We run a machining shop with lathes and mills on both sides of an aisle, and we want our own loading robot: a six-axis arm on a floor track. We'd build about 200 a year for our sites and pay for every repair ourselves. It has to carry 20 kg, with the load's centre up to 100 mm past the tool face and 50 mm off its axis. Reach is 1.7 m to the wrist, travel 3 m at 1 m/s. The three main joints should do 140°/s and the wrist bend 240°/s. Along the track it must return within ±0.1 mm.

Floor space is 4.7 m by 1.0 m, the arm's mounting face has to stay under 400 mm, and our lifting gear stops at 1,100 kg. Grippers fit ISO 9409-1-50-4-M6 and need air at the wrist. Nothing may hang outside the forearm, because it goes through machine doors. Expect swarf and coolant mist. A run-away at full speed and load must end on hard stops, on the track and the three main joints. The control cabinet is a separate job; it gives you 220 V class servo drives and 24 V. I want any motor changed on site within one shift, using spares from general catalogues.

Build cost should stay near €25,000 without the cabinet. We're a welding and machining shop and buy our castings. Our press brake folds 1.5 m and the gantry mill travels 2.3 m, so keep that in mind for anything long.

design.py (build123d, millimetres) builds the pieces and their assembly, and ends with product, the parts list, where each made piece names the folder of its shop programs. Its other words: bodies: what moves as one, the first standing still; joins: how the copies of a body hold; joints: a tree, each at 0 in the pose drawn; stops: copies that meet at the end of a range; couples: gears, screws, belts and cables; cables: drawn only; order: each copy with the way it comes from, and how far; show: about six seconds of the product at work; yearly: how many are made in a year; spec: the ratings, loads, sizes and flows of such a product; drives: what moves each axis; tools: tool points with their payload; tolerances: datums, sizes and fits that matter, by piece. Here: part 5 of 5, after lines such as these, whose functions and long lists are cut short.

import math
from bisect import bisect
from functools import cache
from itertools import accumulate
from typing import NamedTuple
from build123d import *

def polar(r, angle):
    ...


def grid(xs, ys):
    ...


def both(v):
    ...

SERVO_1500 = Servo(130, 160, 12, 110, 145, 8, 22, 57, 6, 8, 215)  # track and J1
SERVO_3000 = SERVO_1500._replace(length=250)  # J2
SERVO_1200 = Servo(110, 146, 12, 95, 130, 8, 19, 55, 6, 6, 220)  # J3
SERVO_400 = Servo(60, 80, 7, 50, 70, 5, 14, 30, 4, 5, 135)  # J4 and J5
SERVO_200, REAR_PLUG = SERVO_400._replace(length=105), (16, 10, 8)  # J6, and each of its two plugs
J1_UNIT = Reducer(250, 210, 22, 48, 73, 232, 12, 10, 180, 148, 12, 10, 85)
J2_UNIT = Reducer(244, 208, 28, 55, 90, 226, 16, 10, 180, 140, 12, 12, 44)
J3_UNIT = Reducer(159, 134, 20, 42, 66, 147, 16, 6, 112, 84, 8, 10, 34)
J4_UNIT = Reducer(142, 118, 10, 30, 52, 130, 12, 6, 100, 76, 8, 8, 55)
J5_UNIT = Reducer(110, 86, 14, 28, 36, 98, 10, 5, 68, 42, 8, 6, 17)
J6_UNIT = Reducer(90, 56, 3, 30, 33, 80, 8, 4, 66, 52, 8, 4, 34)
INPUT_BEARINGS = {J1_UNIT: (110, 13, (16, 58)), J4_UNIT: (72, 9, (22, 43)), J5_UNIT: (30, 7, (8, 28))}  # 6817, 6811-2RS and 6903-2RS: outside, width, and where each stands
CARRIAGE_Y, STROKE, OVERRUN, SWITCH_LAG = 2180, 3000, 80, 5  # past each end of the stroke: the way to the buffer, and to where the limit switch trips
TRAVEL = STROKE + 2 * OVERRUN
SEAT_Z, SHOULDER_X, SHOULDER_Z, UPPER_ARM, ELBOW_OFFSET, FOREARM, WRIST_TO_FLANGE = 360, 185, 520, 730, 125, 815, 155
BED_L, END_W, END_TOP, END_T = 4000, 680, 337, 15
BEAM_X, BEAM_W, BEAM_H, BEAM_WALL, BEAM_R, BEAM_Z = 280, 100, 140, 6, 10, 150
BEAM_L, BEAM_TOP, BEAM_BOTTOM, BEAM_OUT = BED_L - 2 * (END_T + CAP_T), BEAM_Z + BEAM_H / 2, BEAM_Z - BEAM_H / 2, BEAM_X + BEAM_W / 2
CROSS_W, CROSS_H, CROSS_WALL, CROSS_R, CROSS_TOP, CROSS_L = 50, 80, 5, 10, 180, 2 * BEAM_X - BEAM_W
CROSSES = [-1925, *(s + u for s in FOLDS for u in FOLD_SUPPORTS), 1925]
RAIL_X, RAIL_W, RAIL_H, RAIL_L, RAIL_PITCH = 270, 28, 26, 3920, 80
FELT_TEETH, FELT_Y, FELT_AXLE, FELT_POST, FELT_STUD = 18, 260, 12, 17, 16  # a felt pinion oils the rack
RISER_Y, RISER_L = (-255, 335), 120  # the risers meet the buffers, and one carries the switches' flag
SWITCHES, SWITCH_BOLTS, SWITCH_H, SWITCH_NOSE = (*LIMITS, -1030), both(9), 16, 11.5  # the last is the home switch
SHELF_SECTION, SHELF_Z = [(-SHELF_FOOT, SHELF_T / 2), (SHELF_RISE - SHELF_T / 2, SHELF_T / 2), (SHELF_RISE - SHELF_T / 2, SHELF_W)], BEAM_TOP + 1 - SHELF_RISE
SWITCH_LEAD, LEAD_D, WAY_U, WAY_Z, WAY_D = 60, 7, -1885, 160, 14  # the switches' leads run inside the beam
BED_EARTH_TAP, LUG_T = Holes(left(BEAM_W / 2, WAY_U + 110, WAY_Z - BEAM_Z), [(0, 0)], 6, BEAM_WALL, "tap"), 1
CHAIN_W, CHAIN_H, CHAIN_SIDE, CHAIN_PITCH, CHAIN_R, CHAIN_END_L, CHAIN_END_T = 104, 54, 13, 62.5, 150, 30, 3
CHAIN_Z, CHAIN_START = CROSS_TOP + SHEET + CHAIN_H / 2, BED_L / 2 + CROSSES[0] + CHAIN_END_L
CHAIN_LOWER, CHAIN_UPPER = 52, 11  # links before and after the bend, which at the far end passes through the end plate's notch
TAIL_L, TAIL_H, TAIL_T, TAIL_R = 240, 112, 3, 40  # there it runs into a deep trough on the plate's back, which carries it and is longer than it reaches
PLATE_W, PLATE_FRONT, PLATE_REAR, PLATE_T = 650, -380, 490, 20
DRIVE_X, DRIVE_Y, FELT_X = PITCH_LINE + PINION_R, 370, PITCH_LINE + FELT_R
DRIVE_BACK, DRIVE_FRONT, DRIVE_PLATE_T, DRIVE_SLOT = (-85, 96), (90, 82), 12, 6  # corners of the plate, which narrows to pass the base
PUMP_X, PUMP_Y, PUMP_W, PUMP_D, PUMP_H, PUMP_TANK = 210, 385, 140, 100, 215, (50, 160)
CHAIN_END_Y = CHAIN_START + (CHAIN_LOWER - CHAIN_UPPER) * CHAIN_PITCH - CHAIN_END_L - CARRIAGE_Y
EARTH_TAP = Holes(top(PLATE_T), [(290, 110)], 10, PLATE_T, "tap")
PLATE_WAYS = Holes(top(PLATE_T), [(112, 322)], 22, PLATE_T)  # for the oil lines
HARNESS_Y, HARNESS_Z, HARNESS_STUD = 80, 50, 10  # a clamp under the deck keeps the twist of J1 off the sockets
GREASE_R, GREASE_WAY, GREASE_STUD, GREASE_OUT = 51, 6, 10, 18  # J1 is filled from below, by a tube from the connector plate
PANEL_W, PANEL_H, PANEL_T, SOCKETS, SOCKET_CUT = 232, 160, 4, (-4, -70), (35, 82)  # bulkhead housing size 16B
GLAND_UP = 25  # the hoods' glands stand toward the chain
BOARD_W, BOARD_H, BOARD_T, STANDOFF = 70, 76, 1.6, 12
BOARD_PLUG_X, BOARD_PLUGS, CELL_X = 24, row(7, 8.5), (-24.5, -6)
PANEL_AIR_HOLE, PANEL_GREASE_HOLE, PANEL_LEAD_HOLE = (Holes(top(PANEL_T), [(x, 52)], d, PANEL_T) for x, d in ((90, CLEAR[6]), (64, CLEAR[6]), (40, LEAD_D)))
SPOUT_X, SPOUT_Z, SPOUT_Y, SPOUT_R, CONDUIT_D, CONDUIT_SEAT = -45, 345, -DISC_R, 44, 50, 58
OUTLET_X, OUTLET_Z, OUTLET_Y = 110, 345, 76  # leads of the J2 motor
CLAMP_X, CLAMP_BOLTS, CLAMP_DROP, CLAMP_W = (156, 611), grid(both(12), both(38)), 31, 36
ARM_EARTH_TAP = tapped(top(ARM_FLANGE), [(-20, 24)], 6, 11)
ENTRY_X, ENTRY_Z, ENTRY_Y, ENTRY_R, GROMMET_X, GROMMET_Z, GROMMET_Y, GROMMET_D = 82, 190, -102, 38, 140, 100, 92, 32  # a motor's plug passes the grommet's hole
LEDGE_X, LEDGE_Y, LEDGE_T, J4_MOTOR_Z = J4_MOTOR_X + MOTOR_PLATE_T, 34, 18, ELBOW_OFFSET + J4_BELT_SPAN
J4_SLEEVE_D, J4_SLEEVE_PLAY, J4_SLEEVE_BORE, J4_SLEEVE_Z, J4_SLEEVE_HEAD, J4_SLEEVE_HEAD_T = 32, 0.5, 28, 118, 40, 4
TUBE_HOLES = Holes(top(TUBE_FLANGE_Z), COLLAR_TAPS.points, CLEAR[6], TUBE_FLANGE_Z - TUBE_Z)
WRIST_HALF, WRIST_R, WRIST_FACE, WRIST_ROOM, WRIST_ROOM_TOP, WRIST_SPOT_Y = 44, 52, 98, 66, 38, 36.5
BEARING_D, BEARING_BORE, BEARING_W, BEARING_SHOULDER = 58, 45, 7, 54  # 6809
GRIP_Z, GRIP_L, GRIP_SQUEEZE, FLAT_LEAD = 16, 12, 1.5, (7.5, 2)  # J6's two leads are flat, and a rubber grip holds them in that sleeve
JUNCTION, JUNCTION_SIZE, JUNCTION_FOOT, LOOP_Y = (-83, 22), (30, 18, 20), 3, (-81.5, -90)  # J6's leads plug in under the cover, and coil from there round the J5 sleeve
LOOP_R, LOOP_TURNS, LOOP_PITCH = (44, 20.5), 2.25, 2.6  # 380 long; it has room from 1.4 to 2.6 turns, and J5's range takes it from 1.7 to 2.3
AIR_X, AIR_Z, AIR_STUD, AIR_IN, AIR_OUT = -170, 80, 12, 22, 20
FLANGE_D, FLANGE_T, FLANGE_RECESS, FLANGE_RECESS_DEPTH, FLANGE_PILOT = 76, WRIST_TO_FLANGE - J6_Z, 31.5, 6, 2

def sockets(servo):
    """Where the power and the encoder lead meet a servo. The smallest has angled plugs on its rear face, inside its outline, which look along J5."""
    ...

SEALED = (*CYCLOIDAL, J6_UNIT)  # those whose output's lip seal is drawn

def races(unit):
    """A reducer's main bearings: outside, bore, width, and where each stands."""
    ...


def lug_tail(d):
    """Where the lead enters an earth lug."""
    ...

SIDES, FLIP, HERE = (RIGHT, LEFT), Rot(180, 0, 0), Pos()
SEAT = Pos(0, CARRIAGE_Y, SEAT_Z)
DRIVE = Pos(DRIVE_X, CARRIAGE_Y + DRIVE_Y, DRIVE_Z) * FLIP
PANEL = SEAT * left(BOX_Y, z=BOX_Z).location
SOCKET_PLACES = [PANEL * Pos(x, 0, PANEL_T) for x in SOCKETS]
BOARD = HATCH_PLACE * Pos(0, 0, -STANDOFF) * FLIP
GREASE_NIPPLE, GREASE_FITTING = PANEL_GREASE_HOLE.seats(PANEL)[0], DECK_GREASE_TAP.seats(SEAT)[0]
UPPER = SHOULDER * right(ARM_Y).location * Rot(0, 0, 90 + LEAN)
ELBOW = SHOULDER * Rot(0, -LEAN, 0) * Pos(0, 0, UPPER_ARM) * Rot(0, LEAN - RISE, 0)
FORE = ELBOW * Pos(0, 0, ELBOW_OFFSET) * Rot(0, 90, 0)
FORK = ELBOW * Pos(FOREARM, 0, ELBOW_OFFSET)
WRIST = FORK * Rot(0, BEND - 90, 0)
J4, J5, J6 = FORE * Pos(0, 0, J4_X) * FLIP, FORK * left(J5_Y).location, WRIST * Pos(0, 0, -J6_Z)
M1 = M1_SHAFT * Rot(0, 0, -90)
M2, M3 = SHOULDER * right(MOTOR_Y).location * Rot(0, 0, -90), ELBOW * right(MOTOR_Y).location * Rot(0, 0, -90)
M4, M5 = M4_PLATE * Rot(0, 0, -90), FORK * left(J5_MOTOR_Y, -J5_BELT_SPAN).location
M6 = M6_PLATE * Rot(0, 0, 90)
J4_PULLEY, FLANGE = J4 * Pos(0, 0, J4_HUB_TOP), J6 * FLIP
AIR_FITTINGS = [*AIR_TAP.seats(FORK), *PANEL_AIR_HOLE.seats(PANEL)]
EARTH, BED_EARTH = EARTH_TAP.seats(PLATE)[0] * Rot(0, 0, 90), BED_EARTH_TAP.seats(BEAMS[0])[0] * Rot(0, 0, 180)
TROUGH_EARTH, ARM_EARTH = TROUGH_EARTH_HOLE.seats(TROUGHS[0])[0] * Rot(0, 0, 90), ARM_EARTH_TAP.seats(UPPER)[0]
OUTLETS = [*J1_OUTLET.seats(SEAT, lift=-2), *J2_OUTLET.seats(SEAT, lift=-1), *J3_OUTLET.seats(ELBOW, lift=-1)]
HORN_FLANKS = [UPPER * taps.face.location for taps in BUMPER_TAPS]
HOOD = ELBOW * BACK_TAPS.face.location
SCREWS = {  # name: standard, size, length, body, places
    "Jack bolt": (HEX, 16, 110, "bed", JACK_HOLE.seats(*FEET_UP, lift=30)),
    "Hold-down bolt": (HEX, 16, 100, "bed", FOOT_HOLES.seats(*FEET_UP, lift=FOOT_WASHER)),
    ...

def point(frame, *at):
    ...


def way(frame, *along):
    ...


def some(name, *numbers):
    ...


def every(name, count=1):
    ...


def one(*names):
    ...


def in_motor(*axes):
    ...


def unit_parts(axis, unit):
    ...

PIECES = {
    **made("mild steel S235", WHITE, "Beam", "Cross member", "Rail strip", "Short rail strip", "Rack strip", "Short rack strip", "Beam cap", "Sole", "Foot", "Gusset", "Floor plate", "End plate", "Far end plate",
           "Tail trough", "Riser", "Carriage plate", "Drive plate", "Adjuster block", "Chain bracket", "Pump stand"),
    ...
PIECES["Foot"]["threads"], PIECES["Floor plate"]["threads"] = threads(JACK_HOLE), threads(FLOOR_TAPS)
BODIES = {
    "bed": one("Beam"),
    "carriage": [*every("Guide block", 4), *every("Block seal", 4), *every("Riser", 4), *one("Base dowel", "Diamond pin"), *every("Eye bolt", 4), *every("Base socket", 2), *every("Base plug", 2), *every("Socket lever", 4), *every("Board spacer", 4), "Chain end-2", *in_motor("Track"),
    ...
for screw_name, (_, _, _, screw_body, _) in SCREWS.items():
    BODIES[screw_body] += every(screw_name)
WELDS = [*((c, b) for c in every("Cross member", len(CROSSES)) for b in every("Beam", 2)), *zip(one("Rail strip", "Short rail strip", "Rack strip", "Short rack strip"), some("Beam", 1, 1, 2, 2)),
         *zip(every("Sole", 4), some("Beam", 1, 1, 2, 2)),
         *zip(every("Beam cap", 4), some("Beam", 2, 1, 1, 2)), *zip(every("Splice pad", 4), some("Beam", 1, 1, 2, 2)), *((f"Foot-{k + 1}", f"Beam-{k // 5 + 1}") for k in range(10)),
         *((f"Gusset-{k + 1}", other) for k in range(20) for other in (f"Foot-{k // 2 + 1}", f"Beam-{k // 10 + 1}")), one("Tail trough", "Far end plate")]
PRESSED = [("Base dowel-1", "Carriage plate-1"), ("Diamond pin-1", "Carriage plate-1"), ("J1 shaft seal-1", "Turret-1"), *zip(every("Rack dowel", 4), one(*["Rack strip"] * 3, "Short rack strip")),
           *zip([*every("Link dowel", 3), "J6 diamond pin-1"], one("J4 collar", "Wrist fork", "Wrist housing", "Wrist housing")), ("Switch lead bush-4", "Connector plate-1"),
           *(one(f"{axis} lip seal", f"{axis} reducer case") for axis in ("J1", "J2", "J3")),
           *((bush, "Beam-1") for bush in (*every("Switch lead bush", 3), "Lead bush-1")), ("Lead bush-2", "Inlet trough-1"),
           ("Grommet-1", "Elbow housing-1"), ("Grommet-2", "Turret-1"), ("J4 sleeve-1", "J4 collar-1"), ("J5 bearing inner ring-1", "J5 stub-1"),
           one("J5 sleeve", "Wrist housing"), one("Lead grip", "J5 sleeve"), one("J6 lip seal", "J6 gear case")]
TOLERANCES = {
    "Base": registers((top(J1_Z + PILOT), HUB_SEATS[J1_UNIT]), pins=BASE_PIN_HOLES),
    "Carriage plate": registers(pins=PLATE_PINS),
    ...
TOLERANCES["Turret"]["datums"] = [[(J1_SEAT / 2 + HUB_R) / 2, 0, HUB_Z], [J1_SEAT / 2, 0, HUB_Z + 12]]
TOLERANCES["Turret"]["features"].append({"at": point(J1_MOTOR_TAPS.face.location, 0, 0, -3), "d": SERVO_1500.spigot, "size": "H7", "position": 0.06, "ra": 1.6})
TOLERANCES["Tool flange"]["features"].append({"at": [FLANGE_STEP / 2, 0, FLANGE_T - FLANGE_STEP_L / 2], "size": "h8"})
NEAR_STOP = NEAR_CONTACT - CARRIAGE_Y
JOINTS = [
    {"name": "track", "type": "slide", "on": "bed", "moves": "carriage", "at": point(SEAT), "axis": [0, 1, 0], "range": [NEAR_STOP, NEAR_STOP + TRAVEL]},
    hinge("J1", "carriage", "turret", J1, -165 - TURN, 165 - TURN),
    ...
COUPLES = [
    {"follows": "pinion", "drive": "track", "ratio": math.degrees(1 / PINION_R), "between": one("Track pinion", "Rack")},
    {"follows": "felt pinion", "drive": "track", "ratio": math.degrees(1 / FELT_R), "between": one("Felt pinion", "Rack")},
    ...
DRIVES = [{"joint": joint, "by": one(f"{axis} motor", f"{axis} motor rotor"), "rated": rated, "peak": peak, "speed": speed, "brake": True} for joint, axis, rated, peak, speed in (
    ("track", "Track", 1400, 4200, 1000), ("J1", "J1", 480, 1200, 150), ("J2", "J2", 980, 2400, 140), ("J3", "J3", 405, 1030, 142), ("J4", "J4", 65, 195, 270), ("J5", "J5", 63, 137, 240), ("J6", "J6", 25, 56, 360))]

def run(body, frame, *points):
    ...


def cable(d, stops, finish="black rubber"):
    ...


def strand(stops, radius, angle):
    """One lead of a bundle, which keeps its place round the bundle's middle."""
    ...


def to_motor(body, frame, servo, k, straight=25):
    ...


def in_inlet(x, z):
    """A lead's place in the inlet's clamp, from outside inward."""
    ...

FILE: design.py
def through_chain(x, *spot):
    turn, low = CHAIN_START + CHAIN_LOWER * CHAIN_PITCH, CHAIN_Z
    bend = [(x, turn + y, low + CHAIN_R + z) for y, z in (polar(CHAIN_R, a) for a in (-90, -45, 0, 45, 90))]
    return [*in_inlet(*spot), *run("bed", HERE, (x, CHAIN_START + 30, low), (x, CHAIN_START + 130, low), (x, CHAIN_START + 1000, low)),
            *run("carriage", HERE, (x, turn - 100, low), *bend, (x, turn - 100, low + 2 * CHAIN_R), (x, CARRIAGE_Y + CHAIN_END_Y + 100, low + 2 * CHAIN_R), (x, CARRIAGE_Y + CHAIN_END_Y, low + 2 * CHAIN_R))]


def switch_lead(y, angle, *spot):
    """From a switch through the beam's inner wall, along the beam, and up through the trough to the inlet."""
    wall, way_in, out, (u, v) = BEAM_X - BEAM_W / 2, y + SWITCH_LEAD, BED_L / 2 + WAY_U, polar(2.8, angle)
    along = [(266 + u, way_in - 120, 170), (266 + u, out + 100, WAY_Z + v)] if way_in > out + 300 else []
    return [*run("bed", HERE, (wall - 14, y + 14, BEAM_TOP + 9), (wall - 19, y + 28, BEAM_TOP + 7), (wall - 30, way_in - 14, SHELF_Z + 13), (wall - 16, way_in, SHELF_Z), (wall - 4, way_in, SHELF_Z), (wall + 10, way_in, SHELF_Z),
                 (wall + 20, way_in - 1, SHELF_Z - 1), (268 + u, way_in - 20, 186), *along, (266 + u, out + 26, WAY_Z + v), (wall + 18, out + u + 2, WAY_Z + v), (wall + 6, out + u, WAY_Z + v), (215, out + u, WAY_Z + v), (60, out + u, WAY_Z + v), (19, out + u, WAY_Z + v), (-v, out + u, CROSS_TOP - 6), (-v, out + u, CROSS_TOP + 4),
                 (4 - v, out - 18, CROSS_TOP + 16)), *reversed(in_inlet(*spot))]


def bed_earth(*spot):
    """From the beam under the floor sheet, and up through the trough to the inlet."""
    out = BED_L / 2 + WAY_U
    return [*run("bed", BED_EARTH, lug_tail(BED_EARTH_TAP.d), (38, 0, 5)),
            *run("bed", HERE, (205, out + 20, WAY_Z - 5), (170, out, WAY_Z - 5), (60, out, WAY_Z - 5), (21, out, WAY_Z - 3), (3, out, CROSS_TOP - 6), (3, out, CROSS_TOP + 4), (8, out - 18, CROSS_TOP + 15)), *reversed(in_inlet(*spot))]


IN_J1 = [*run("carriage", SEAT, (0, 165, 62), (0, HARNESS_Y + 26, HARNESS_Z), (0, HARNESS_Y - 16, HARNESS_Z + 1), (0, 10, 82), (0, 0, 124), (0, 0, 200)), *run("turret", SEAT, (0, 0, 292))]
SHOULDER_CONDUIT = [*run("turret", SEAT, (SPOUT_X, SPOUT_Y + 10, SPOUT_Z), (SPOUT_X, SPOUT_Y - 25, SPOUT_Z), (-22, -285, 305), (73, -312, 263), (172, -305, 305)),
                    *run("upper arm", UPPER, (-108, 62, 170), (-20, 10, 150), (54, 0, 106), (116, 0, 66), (CLAMP_X[0] - 10, 0, 63), (CLAMP_X[0] + 26, 0, 63))]
ELBOW_CONDUIT = [*run("upper arm", UPPER, (CLAMP_X[1] - 26, 0, 63), (CLAMP_X[1] + 10, 0, 63), (650, 0, 67), (696, 16, 112), (752, 30, 178)),
                 *run("elbow", ELBOW, (-44, -335, 72), (-26, -325, 142), (26, -252, 186), (ENTRY_X - 6, -160, ENTRY_Z), (ENTRY_X, ENTRY_Y + 10, ENTRY_Z))]
TO_ARM = [*IN_J1, *run("turret", SEAT, (-12, -16, 330), (SPOUT_X + 6, -62, SPOUT_Z), (SPOUT_X, -110, SPOUT_Z)), *SHOULDER_CONDUIT]
TO_ELBOW = [*TO_ARM, *run("upper arm", UPPER, (376, 0, 58)), *ELBOW_CONDUIT]
TO_FORK = [*run("elbow", ELBOW, (78, -58, 174), (60, -42, 150), (58, -14, 134), (84, 0, ELBOW_OFFSET + 1), (J4_SLEEVE_Z, 0, ELBOW_OFFSET), (150, 0, ELBOW_OFFSET)), *run("forearm", FORE, (0, 0, 260), (0, 0, 480), (0, 0, 560))]

def arm_lead(axis, k):
    """The power and brake lead (k = 0) or the encoder lead (k = 1) of a motor, from the base's socket."""
    start, side = run("carriage", PANEL, (SOCKETS[k], 10 * axis - 35, -15), (SOCKETS[k], 8 * axis - 15, -50)), 2 * k - 1
    if axis < 3:
        head = [*start, *strand(IN_J1, 6.5, 90 * (2 * axis + k))]
        if axis == 1:
            return [*head, *run("turret", SEAT, (-18, 8 + 6 * k, 345), (-48, 27, 385 + 6 * k), (-80, 42, 420 + 12 * k), (-128, 42, 432 + 30 * k), (-182, 40, 440 + 50 * k)), *to_motor("turret", M1, SERVO_1500, k)]
        return [*head, *run("turret", SEAT, (20, -4, 330 + 8 * k), (80, 4, OUTLET_Z + 8 * k - 3), *((OUTLET_X, y, OUTLET_Z + 8.5 * k - 3.5) for y in (46, OUTLET_Y + 10)), (145, 140 + 40 * k, 336 + 8 * k)), *to_motor("turret", M2, SERVO_3000, k, 35)]
    head = [*start, *strand(TO_ELBOW, 15.5, 40 * (2 * axis + k))]
    if axis == 3:
        return [*head, *run("elbow", ELBOW, (80, -56, 165 + 4 * side), (88, -40, 100), (125, 10, 76 + 4 * side), (GROMMET_X + 4.5 * side, 52, GROMMET_Z - 2), (GROMMET_X + 4.5 * side, GROMMET_Y + 8, GROMMET_Z),
                            (165 + 6 * side, 132, 55), (172 + 8 * side, 150 + 20 * k, -50), (110, 148 + 40 * k, -150), (30, 148 + 52 * k, -160)), *to_motor("elbow", M3, SERVO_1200, k)]
    if axis == 4:
        return [*head, *run("elbow", ELBOW, (70, -52, J4_MOTOR_Z - 6 * side), (40, -48, J4_MOTOR_Z - 6 * side), (6, -47, J4_MOTOR_Z - 6 * side)), *to_motor("elbow", M4, SERVO_400, k, 0)[1:]]
    head += strand(TO_FORK, 6.5, 90 * (2 * axis + k))
    if axis == 5:
        return [*head, *run("forearm", FORK, (-236, -26, 16 + 8 * k), (-200, -40, 38 + 7 * k), (-150, -46, 38 + 7 * k), (-124, -52, 6 * side + 8)), *to_motor("forearm", M5, SERVO_400, k, 14)]
    return [*head, *run("forearm", FORK, (-236, -34, 5 * side - 10), (-222, -70, 5 * side - 8), (-185, -87, 5 * side), *((JUNCTION[0] - JUNCTION_SIZE[0] / 2 - x, LOOP_Y[k], JUNCTION[1]) for x in (30, 0)))]


def wrist_loop(k):
    """One of J6's flat leads: from the junction in a clock spring, which winds and unwinds with J5, through the sleeve's slot and its grip to the motor's plug."""
    y, start, (outer, inner), count, x = LOOP_Y[k], JUNCTION[0] + JUNCTION_SIZE[0] / 2, LOOP_R, round(8 * LOOP_TURNS), sockets(SERVO_200)[1 - k][1]
    radii = [inner + LOOP_PITCH * i / 8 + (outer - inner - LOOP_PITCH * LOOP_TURNS) * (i / count) ** 4 for i in range(count, 0, -1)]
    coil = [(u, y, z) for u, z in (polar(r, 90 - 45 * i) for i, r in enumerate(radii))]
    grip = [(x, BEARING_W - WRIST_HALF - GRIP_Z - v, 0) for v in (GRIP_L + 3, GRIP_L - 3, 3, -3)]
    return [*run("forearm", FORK, (start, y, JUNCTION[1]), (start + 16, y, JUNCTION[1] + 3), (-26, y, outer - 7), *coil),
            *run("wrist", WRIST, (19.5, y, 6), (17, y, -2), (8 + x / 2, y + 1 + 4 * k, -8), (x, y + 8 + 6 * k, -3), *grip), *to_motor("wrist", M6, SERVO_200, k, 6)]


def arm_earth():
    """From the power socket's earth contact, in the middle of the harness, and back round the conduit's clamp to the upper arm's lug."""
    return [*run("carriage", PANEL, (SOCKETS[0], 35, -15), (SOCKETS[0], 38, -50)), *TO_ARM, *run("upper arm", UPPER, (206, 4, 61), (222, 28, 55), (202, 54, 49), (CLAMP_X[0], 57, 47), (95, 48, 48), (50, 34, 47)),
            *run("upper arm", ARM_EARTH, (40, 1, 8), lug_tail(ARM_EARTH_TAP.d))]


def cell_lead(y, *points):
    return cable(3, [*run("carriage", BOARD, (BOARD_PLUG_X, y, BOARD_T + 7), (BOARD_PLUG_X - 6, y, 30)), *points], "red plastic")


def air_hose():
    """From the connector plate, in the harness and through the middle of J4, to the fitting on the fork."""
    return [*run("carriage", AIR_FITTINGS[1], (0, 0, -AIR_IN), (-3, -2, -55)), *strand(TO_ELBOW, 15.5, 200), *TO_FORK,
            *run("forearm", FORK, (-236, 0, 14), (-214, 0, 35), (-188, 0, 38)), *run("forearm", AIR_FITTINGS[0], (-2, 0, -AIR_IN - 8), (0, 0, -AIR_IN))]


def to_block(side, y):
    """Under the carriage plate to a guide block's inner end."""
    back = math.copysign(1, y)
    start = (105 + 10 * side, 298 + 4 * back, -34), (side * 140, 215 + 8 * back, -30)
    between = [(side * 195, y - 113, -36)] if back > 0 else [(side * 195, 150, -28), (side * 195, y + 150, -28), (side * 200, y + 105, -30)]
    return [*start, *between, (side * 215, y - back * 80, -70), (side * (RAIL_X - 32), y - back * 68, -96), (side * (RAIL_X - 20), y - back * 50, -100)]


def oil_line(k, *points):
    x, y = (c + v for c, v in zip(PLATE_WAYS.points[0], polar(5, 72 * k)))
    return cable(4, run("carriage", SEAT, (PUMP_X - PUMP_W / 2 - 2, PUMP_Y - 26 + 6 * k, PUMP_TANK[1] + 7), (x + 2, y + 42, PUMP_TANK[1] - 2), (x, y, 90), (x, y, 20), (x, y, -4), (x, y, -PLATE_T - 2), *points), "white plastic")


# Supply rails, all from the control cabinet, which is left out (380 V three-phase, 6 kVA; it holds the breaker, a fuse for each rail and the two-channel stop circuit,
# which cuts the drives and drops the brakes; each drive guards its motor against overload):
#   220 V class servo drives, rated / peak A: track 7 / 21, J1 7 / 21, J2 13 / 39, J3 5.5 / 16, J4 and J5 2.8 / 8, J6 1.6 / 5
#   24 V, 6 A: the seven brakes (each on its drive's brake output), the oil pump (1 A), the two limit switches and the home switch (inputs of the track drive)
#   5 V, 0.3 A from each drive to its encoder; 3.6 V from the battery board keeps all seven turn counts, and its two cells are changed one at a time
# All leads run uncut from the cabinet through the inlet's clamp, and are left out before it. The switches lead straight there; in the drag chain lie:
#   arm power (J2 3 x 4 mm2, J1 3 x 2.5, J3 to J6 12 x 1, brakes 8 x 0.75, earth 4), arm encoders, track motor and brake (4 x 1.5 and 2 x 0.75), track encoder, oil pump, earth and air
# The base's power socket has J1 and J2 on its 40 A poles, and J3 to J6, the six brakes and their two returns on its 16 A poles; the other socket has the encoders.
# From them each arm motor has a power and brake lead and an encoder lead; J6's end at the junction under the wrist cover, where its two flat high-flex leads (6 x 0.5 mm2, 3 pairs) plug in.
# Earth: bed, trough, carriage and upper arm each have a lead and a screw of their own; each motor's power lead earths the link that it is screwed to.
# Air at 6 bar runs in a 6 x 4 hose from the inlet to the fitting on the fork, oil in five lines to the blocks and the felt pinion, and grease in a tube from its nipple to J1.
CABLES = [
    cable(CONDUIT_D, SHOULDER_CONDUIT, "black plastic"), cable(CONDUIT_D, ELBOW_CONDUIT, "black plastic"),
    *(cable(d, [*through_chain(*at), *run("carriage", SOCKET_PLACES[k], (0, -GLAND_UP, 84), (0, -GLAND_UP, 80))]) for k, (d, *at) in enumerate(((20, -13, -3, -9), (13, -31, -11, 6)))),
    *(cable(d, [*through_chain(*at), *run("carriage", SEAT, (at[0] - 6, 404, 166 + 22 * k)), *to_motor("carriage", DRIVE, SERVO_1500, k, 22)]) for k, (d, *at) in enumerate(((11, 3.5, 1, 8), (8, 14, 10, 12)))),
    cable(6, [*through_chain(28.5, 16, 0), *run("carriage", SEAT, (50, 405, 165), (120, 366, 200), (PUMP_X - 25, PUMP_Y - 28, PUMP_H - 12))]),
    cable(4, [*through_chain(35, 10, -2), *run("carriage", SEAT, (58, 405, 150), (88, 350, 80), (96, 305, 14), (150, 292, 3), (250, 262, 3), (288, 205, 3)), *run("carriage", EARTH, (45, 0, 3), lug_tail(EARTH_TAP.d))], "green plastic"),
    cable(4, bed_earth(10, -11), "green plastic"), cable(4, arm_earth(), "green plastic"),
    cable(3, [*run("bed", TROUGH_EARTH, lug_tail(BED_EARTH_TAP.d), (28, -3, 4), (36, -18, 9), (39, -22, 20)), *reversed(in_inlet(9, -15))], "green plastic"),
    cable(6, [*through_chain(21.5, 11, 4), *run("carriage", SEAT, (40, 404, 146), (72, 368, 90)), *run("carriage", AIR_FITTINGS[1], (0, -4, AIR_OUT + 24), (0, 0, AIR_OUT))], "blue plastic"), cable(6, air_hose(), "blue plastic"),
    *(cable(4, switch_lead(BED_L / 2 + u, 90 * k, *spot), "grey plastic") for k, (u, spot) in enumerate(zip(SWITCHES, ((14, -5), (10, -7), (14, -9))))),
    *(cable(d, arm_lead(axis, k)) for axis, sizes in enumerate(((10, 6), (11, 6), (8, 6), (6, 6), (6, 6), (6, 6)), 1) for k, d in enumerate(sizes)), *(cable(FLAT_LEAD[1], wrist_loop(k)) for k in range(2)),
    *(cell_lead(y, *run("carriage", PANEL, (SOCKETS[1] + 46, -y, -56), (SOCKETS[1] + 12, -y, -36), (SOCKETS[1] + 8, -y, -15))) for y in BOARD_PLUGS[1:]),
    cell_lead(BOARD_PLUGS[0], *run("carriage", PANEL_LEAD_HOLE.seats(PANEL)[0], (14, -16, -48), (0, 0, -22), (0, 0, -6), (0, 0, 8)), *run("carriage", SEAT, (40, 322, 66), (36, 338, 160), (-12, 352, 228)),
              *((body, at - Vector(0, 9, 0)) for body, at in to_motor("carriage", DRIVE, SERVO_1500, 1))),
    *(oil_line(k, *to_block(s, y)) for k, (s, y) in enumerate(grid(both(1), RISER_Y))),
    oil_line(4, (88, 304, -36), (-60, FELT_Y, -40), (FELT_X + 40, FELT_Y, -40), (FELT_X + FELT_POST / 2, FELT_Y, -40)),
    cable(GREASE_WAY, [*run("carriage", GREASE_NIPPLE, (0, 0, -AIR_IN), (0, 0, -70)), *run("carriage", SEAT, (54, 110, 52), (52, 26, 62)), *run("carriage", GREASE_FITTING, (0, 0, GREASE_OUT + 18), (0, 0, GREASE_OUT))], "white plastic"),
]


def put(names, way_in=(0, 0, 1), travel=400):
    return {"put": names if isinstance(names, list) else [names if names[0] == "@" or names[-1].isdigit() else f"{names}-1"], "from": list(way_in), "travel": travel}


def fasten(*names):
    """Steps that drive these screws, one step for each way in."""
    steps = []
    for name in names:
        ways = {}
        for copy, place in zip(every(name), SCREWS[name][4]):
            ways.setdefault(tuple(way(place)), []).append(copy)
        steps += [put(group, along, SCREWS[name][2] + 2) for along, group in ways.items()]
    return steps


def group(name, *steps):
    return {"group": name, "steps": list(steps)}


def whole(axis, unit):
    *parts, bearing = unit_parts(axis, unit)
    return [*one(*parts), *every(bearing, len(races(unit)[3])), *([f"{axis} lip seal-1"] if unit in SEALED else []), *(every(f"{axis} input bearing", 2) if unit in INPUT_BEARINGS else [])]


def motor(axis):
    return [*one(f"{axis} motor", f"{axis} motor rotor"), *in_motor(axis)]


def back(frame):
    return way(frame, 0, 0, -1)


def belt_motor(axis, frame, k):
    return group(f"{axis} drive", put(motor(axis)), put(f"Motor plate-{k}", way(frame), 50), *fasten(f"{axis} motor screw"), put(f"Pulley-{k}", way(frame), 50), put(f"Pulley washer-{k}", way(frame), 20), *fasten(f"{axis} motor pulley screw, thread lock"))


def wound(name):
    # O-rings are stretched into their grooves, belts slipped over their pulleys, and the chain's links clipped together
    return {"put": one(name), "in_place": "wound"}


DOWN, OUT_RIGHT, OUT_LEFT, NEAR, FAR = (0, 0, -1), (1, 0, 0), (-1, 0, 0), (0, -1, 0), (0, 1, 0)
# The motors of J1 to J3 are seated on liquid gasket; each of these reducers is greased through its inlet until it runs from the open outlet. Harness and hoses go in before the covers.
# J6's leads are led through the J5 sleeve and out of the pocket's mouth, plugged on, and drawn back as the motor goes in. J6's grease is renewed with the tool flange off.
# The tube's screws lie beside the forearm, and are driven with an offset ratchet.
# The floor plates are grouted level within 3 and anchored on site, inside a fence; the jack bolts then give 3 down and 15 up, above 5 with longer hold-down bolts. Anchors and fence are left out
ORDER = [
    group("bed", put("Beam"), put(every("Cross member", len(CROSSES)), OUT_LEFT, 100), put("Beam-2", OUT_LEFT, 100), put(some("Beam cap", 1, 2), NEAR, 40), put(some("Beam cap", 3, 4), FAR, 40),
          put(one("Rail strip", "Rack strip"), travel=50), put(one("Short rail strip", "Short rack strip"), travel=50),
          put(every("Sole", 4), DOWN, 50), put([*some("Splice pad", 1, 2), *some("Foot", *range(1, 6))], OUT_RIGHT, 100),
          put([*some("Splice pad", 3, 4), *some("Foot", *range(6, 11))], OUT_LEFT, 100), put(every("Gusset", 20), travel=200),
          put(every("Rail", 2), travel=60), *fasten("Rail screw"), put("Rack", OUT_RIGHT, 60), *fasten("Rack screw"), put(every("Rack dowel", 4), travel=50)),
    put(every("Floor plate", 10)), put(some("Lock nut", *range(1, 21)), travel=30), put("@bed", travel=200), put(some("Lock nut", *range(21, 31)), travel=30), *fasten("Jack bolt"),
    put(every("Foot washer", 20), travel=30), *fasten("Hold-down bolt"),
    put([*every("Switch lead bush", 3), "Lead bush-1"], OUT_LEFT, 10), put(every("Switch bracket", 3), OUT_LEFT, 10), *fasten("Switch bracket screw"), put("Bed earth lug", OUT_LEFT, 10), *fasten("Bed earth screw"),
    {"put": one("Floor sheet", "Rack floor sheet"), "from": list(NEAR), "travel": BED_L},
    group("inlet", put("Inlet trough"), put("Lead bush-2", travel=80), put(one("Inlet clamp", "Inlet clamp lining"), travel=80), *fasten("Inlet screw"), put(every("Inlet nut", 2), DOWN, 15),
          put("Bed earth lug-2", travel=80), *fasten("Trough earth screw"), put("Trough earth nut", DOWN, 15)),
    put("@inlet", travel=100), put(every("Trough", 2), travel=100),
    put([*every("Limit switch", 2), "Home switch-1"], travel=50), *fasten("Switch screw"), put(one("Chain end", "Chain end tie bar"), travel=80), *fasten("Sheet screw"), put("Drag chain", travel=80),
    *(put([f"Guide block-{k}", f"Block seal-{k}"], NEAR if k % 2 else FAR, 2000) for k in range(1, 5)),
    group("flag", put("Riser-3"), put("Switch flag", OUT_LEFT, 40), *fasten("Flag screw")), {"put": ["@flag"], "path": [[-30, 0, 0], [0, 0, 100]]}, put(some("Riser", 1, 2, 4), travel=60), *fasten("Block screw"),
    group("carriage", put("Carriage plate"), put(one("Base dowel", "Diamond pin"), travel=40), put(one("Felt pinion axle", "Felt pinion"), DOWN, 30),
          put(every("Brush bracket", 2), DOWN, 30), *fasten("Brush bracket screw"), put(every("Rack brush", 2), OUT_LEFT, 30), *fasten("Rack brush screw")), put("@carriage", travel=200), *fasten("Riser screw"),
    put("Earth lug", travel=20), *fasten("Earth screw"),
    group("track drive", put("Drive plate"), put(one("Track reducer case", "Track reducer sun", "Track reducer carrier"), travel=220), *fasten("Track reducer screw"), put("Track pinion", DOWN, 50), put("Pinion washer", DOWN, 20),
          *fasten("Track pinion screw, thread lock")),
    {"put": ["@track drive"], "path": [[DRIVE_SLOT - 1, 0, 0], [0, 0, 220]]}, put("Adjuster block", travel=30), *fasten("Adjuster block screw", "Mesh stop screw, thread lock", "Mesh pull screw"),
    put(every("Drive plate washer", 4), travel=20), *fasten("Drive plate screw, thread lock"),
    put(one("Pump stand", "Chain bracket"), travel=60), *fasten("Bracket screw, thread lock"), put(one("Oil tank", "Oil pump"), travel=200), *fasten("Pump screw"), put(["Chain end-2", "Chain end tie bar-2"], travel=60), *fasten("Chain end screw"),
    put(every("Chain end nut", 2), DOWN, 15), wound("Drag chain loop"),
    group("near end", put("End plate"), put(some("Buffer", 1, 2), FAR, 30), put(some("Buffer screw", 1, 2, 3, 4), FAR, 50)), put("@near end", NEAR, 100),
    group("far end", put("Far end plate"), put("Tail trough", FAR, 20), put(some("Buffer", 3, 4), NEAR, 30), put(some("Buffer screw", 5, 6, 7, 8), NEAR, 50)), put("@far end", FAR, 100), *fasten("End plate bolt"),
    put(some("Side cover", 1, 2, 3), OUT_RIGHT, 120), put(some("Side cover", 4, 5, 6), OUT_LEFT, 120), *fasten("Side cover screw"),

    group("J1 gear", put(whole("J1", J1_UNIT)), wound("J1 case O-ring"), put("J1 carrier O-ring", DOWN, 10), put("J1 centre gear", travel=30), *fasten("J1 gear screw, thread lock")),
    group("stop", put("Stop pin"), put("Stop buffer", travel=90)),
    group("turret", put("Turret"), put("J1 shaft seal", DOWN, 100), put("@J1 gear", DOWN, 120), *fasten("J1 case screw"), put("@stop", DOWN, 50), put("Conduit fitting", NEAR, 30),
          *fasten("Stop pin screw, thread lock", "Spout set screw, thread lock"),
          put("Grommet-2", FAR, 140), put("Grease outlet plug", way(OUTLETS[0]), 20), put("Grease outlet plug-2", FAR, 20)),
    group("connectors", put("Connector plate"), *(put([f"Base socket-{k}", f"Base plug-{k}", *some("Socket lever", 2 * k - 1, 2 * k)], FAR, 40) for k in (1, 2)), *fasten("Socket screw"), put("Air fitting", FAR, 30), put("Air fitting nut", NEAR, 30),
          put("Grease nipple", FAR, 30), put("Grease nipple nut", NEAR, 30), put("Switch lead bush-4", FAR, 10)),
    group("cells", put("Battery hatch"), put(every("Board spacer", 4), NEAR, 20), *fasten("Spacer screw"), put("Battery board", NEAR, 30), *fasten("Board screw")),
    group("sleeve", put("J1 sleeve"), wound("J1 sleeve O-ring")),
    group("base", put("Base"), put(every("Eye bolt", 4), travel=20), put("@turret", travel=140), *fasten("J1 carrier screw"), put("@sleeve", DOWN, 310), *fasten("Sleeve screw"), put("Harness clamp", DOWN, 150),
          put("Grease fitting", DOWN, 150), put("@connectors", FAR, 50), *fasten("Connector plate screw, thread lock"), put("@cells", FAR, 40), *fasten("Hatch screw")),
    put("@base", travel=300), *fasten("Base screw"), put(motor("Track"), travel=80), *fasten("Track motor screw"),
    group("J1 drive", put(motor("J1")), put("J1 pinion", DOWN, 70), put("Pinion washer-2", DOWN, 20), *fasten("J1 pinion screw, thread lock")), put("@J1 drive", travel=450), *fasten("J1 motor screw"),
    group("J2 gear", put(whole("J2", J2_UNIT)), wound("J2 case O-ring"), put("J2 carrier O-ring", NEAR, 10)), put("@J2 gear", NEAR, 130), *fasten("J2 case screw"),
    put(motor("J2"), FAR, 160), *fasten("J2 motor screw, thread sealant", "J2 input screw, thread lock"),
    group("upper arm", put("Upper arm"), *(put(name, way(place), 20) for name, place in zip([*every("Crash damper", 2), *every("Horn buffer", 2)], HORN_FLANKS)), put("Arm earth lug", NEAR, 100), *fasten("Arm earth screw"),
          *({"put": [f"Conduit clamp-{k}"], "path": [way(UPPER, shift, 0, 0), way(UPPER, 0, 0, 100)]} for k, shift in ((1, -CLAMP_X[0]), (2, UPPER_ARM - CLAMP_X[1]))), *fasten("Clamp screw")),
    put("@upper arm", NEAR, 100), put(every("J2 carrier washer", J2_UNIT.out_count), NEAR, 20), *fasten("J2 carrier screw"),
    group("J3 gear", put(whole("J3", J3_UNIT)), wound("J3 case O-ring"), put("J3 carrier O-ring", NEAR, 10)),
    group("J4 gear", put(whole("J4", J4_UNIT)), put("J4 pulley", way(J4), 30), *fasten("J4 pulley screw, thread lock")), belt_motor("J4", M4, 1),
    group("elbow", put("Elbow housing"), put("@J3 gear", NEAR, 130), *fasten("J3 case screw"), put(motor("J3"), FAR, 160), *fasten("J3 motor screw, thread sealant", "J3 input screw, thread lock"), put("@J4 gear", back(J4), 130), *fasten("J4 case screw"),
          put("@J4 drive", back(M4), 120), wound("J4 belt"), *fasten("J4 plate screw"), put("Conduit fitting-2", NEAR, 30), put("Grommet", FAR, 20),
          put("Grease outlet plug-3", way(OUTLETS[2]), 20), *fasten("Entry set screw, thread lock", "Elbow plug")),
    put("@elbow", FAR, 100), put(every("J3 carrier washer", J3_UNIT.out_count), NEAR, 20), *fasten("J3 carrier screw", "Grease plug, thread sealant"),
    group("collar", put("J4 collar"), put("J4 sleeve", way(FORE), 150), put("Link dowel", way(FORE), 20)), put("@collar", way(FORE), 150), *fasten("Collar screw"),
    belt_motor("J5", M5, 2),
    group("J6 drive", put("J6 plate"), put("J6 motor O-ring", back(M6), 10), put(motor("J6"), back(M6), 50), *fasten("J6 motor screw"), put("J6 case O-ring", way(M6), 40), put(whole("J6", J6_UNIT), way(M6), 50),
          *fasten("J6 input screw, thread lock")),
    group("flange", put("Tool flange"), put("Flange O-ring", back(M6), 10)),
    group("wrist housing", put("Wrist housing"), put(["Link dowel-3", "J6 diamond pin-1"], way(M6), 20)),
    group("stub", put("J5 stub"), put(one("J5 bearing inner ring", "J5 bearing outer ring"), FAR, 20)),  # pressed on by its inner ring, with the stub's flange on the anvil
    group("forearm", put("Wrist fork"), put("Link dowel-2", back(FORE), 20), put("Forearm tube", back(FORE), 30), *fasten("Fork screw", "Tube plug"), put("Air elbow", way(FORK), 30), *fasten("Fork plug"), put("@wrist housing", way(FORE), 160),
          put(whole("J5", J5_UNIT), FAR, 60), *fasten("J5 case screw", "J5 output screw"), put("J5 sleeve", NEAR, 60),
          put("@stub", NEAR, 80), *fasten("Stub screw"),
          put("J6 junction", NEAR, 30), *fasten("Junction screw"), put("J5 input pulley", FAR, 40), put("@J5 drive", FAR, 170), wound("J5 belt"), put("Pulley washer-3", FAR, 20), *fasten("J5 pulley screw, thread lock", "J5 plate screw"),
          put("@J6 drive", way(M6), 130), *fasten("J6 case screw"), put("Lead grip", NEAR, 60), put("@flange", way(M6), 20), *fasten("Flange screw")),
    put("@forearm", way(FORE), 50),
    *({"put": [screw], "path": [way(FORE, 0, 0, 32), way(FORE, x, y, 0)]} for screw, (x, y) in zip(every("Tube screw"), TUBE_HOLES.points)),
    put("Wrist cover", FAR, 40), put("Wrist cover-2", NEAR, 40), *fasten("Wrist cover screw"), put("Rear cover", way(HOOD), 120), *fasten("Rear cover screw"),
]

product = {
    "name": "Six-axis industrial robot arm on a linear floor track",
    "yearly": 200,
    "pieces": PIECES,
    "bodies": BODIES,
    "joins": [*([a, b, "weld"] for a, b in WELDS), *([a, b, "press"] for a, b in PRESSED)],
    "joints": JOINTS,
    "stops": [{"joint": "track", "at": NEAR_STOP, "between": ["Riser-1", "Buffer-1"]}, {"joint": "track", "at": NEAR_STOP + TRAVEL, "between": ["Riser-2", "Buffer-4"]}],
    "couples": COUPLES,
    "drives": DRIVES,
    "tools": [{"on": "Tool flange-1", "at": point(FLANGE, 0, 0, FLANGE_T), "payload_kg": 20}],
    "tolerances": TOLERANCES,
    "cables": CABLES,
    "order": ORDER,
    "show": [
        {"move": {"track": -300, "J2": 72, "J3": -38, "J5": -32}, "seconds": 1.2},
        {"move": {"track": -700, "J1": -60, "J2": 25, "J3": -30, "J4": 90, "J5": -50, "J6": 180}, "seconds": 1.2},
        {"move": {"track": -1600, "J1": -180, "J4": 0, "J5": 0, "J6": -180}, "seconds": 1.4},
        {"move": {"J2": 72, "J3": -38, "J5": -32}, "seconds": 0.8},
        {"move": {"track": 0, "J1": 0, "J2": 0, "J3": 0, "J5": 0, "J6": 0}, "seconds": 2},
    ],
    "spec": {"grams": 840000, "size": [None, BED_L + TAIL_L, None], "watts": 6000, "mates": [["Tool flange-1", "PCD 50"]], "loads": [{"on": "Carriage plate-1", "newtons": 5000, "way": list(DOWN), "at": point(SEAT)}]},
}
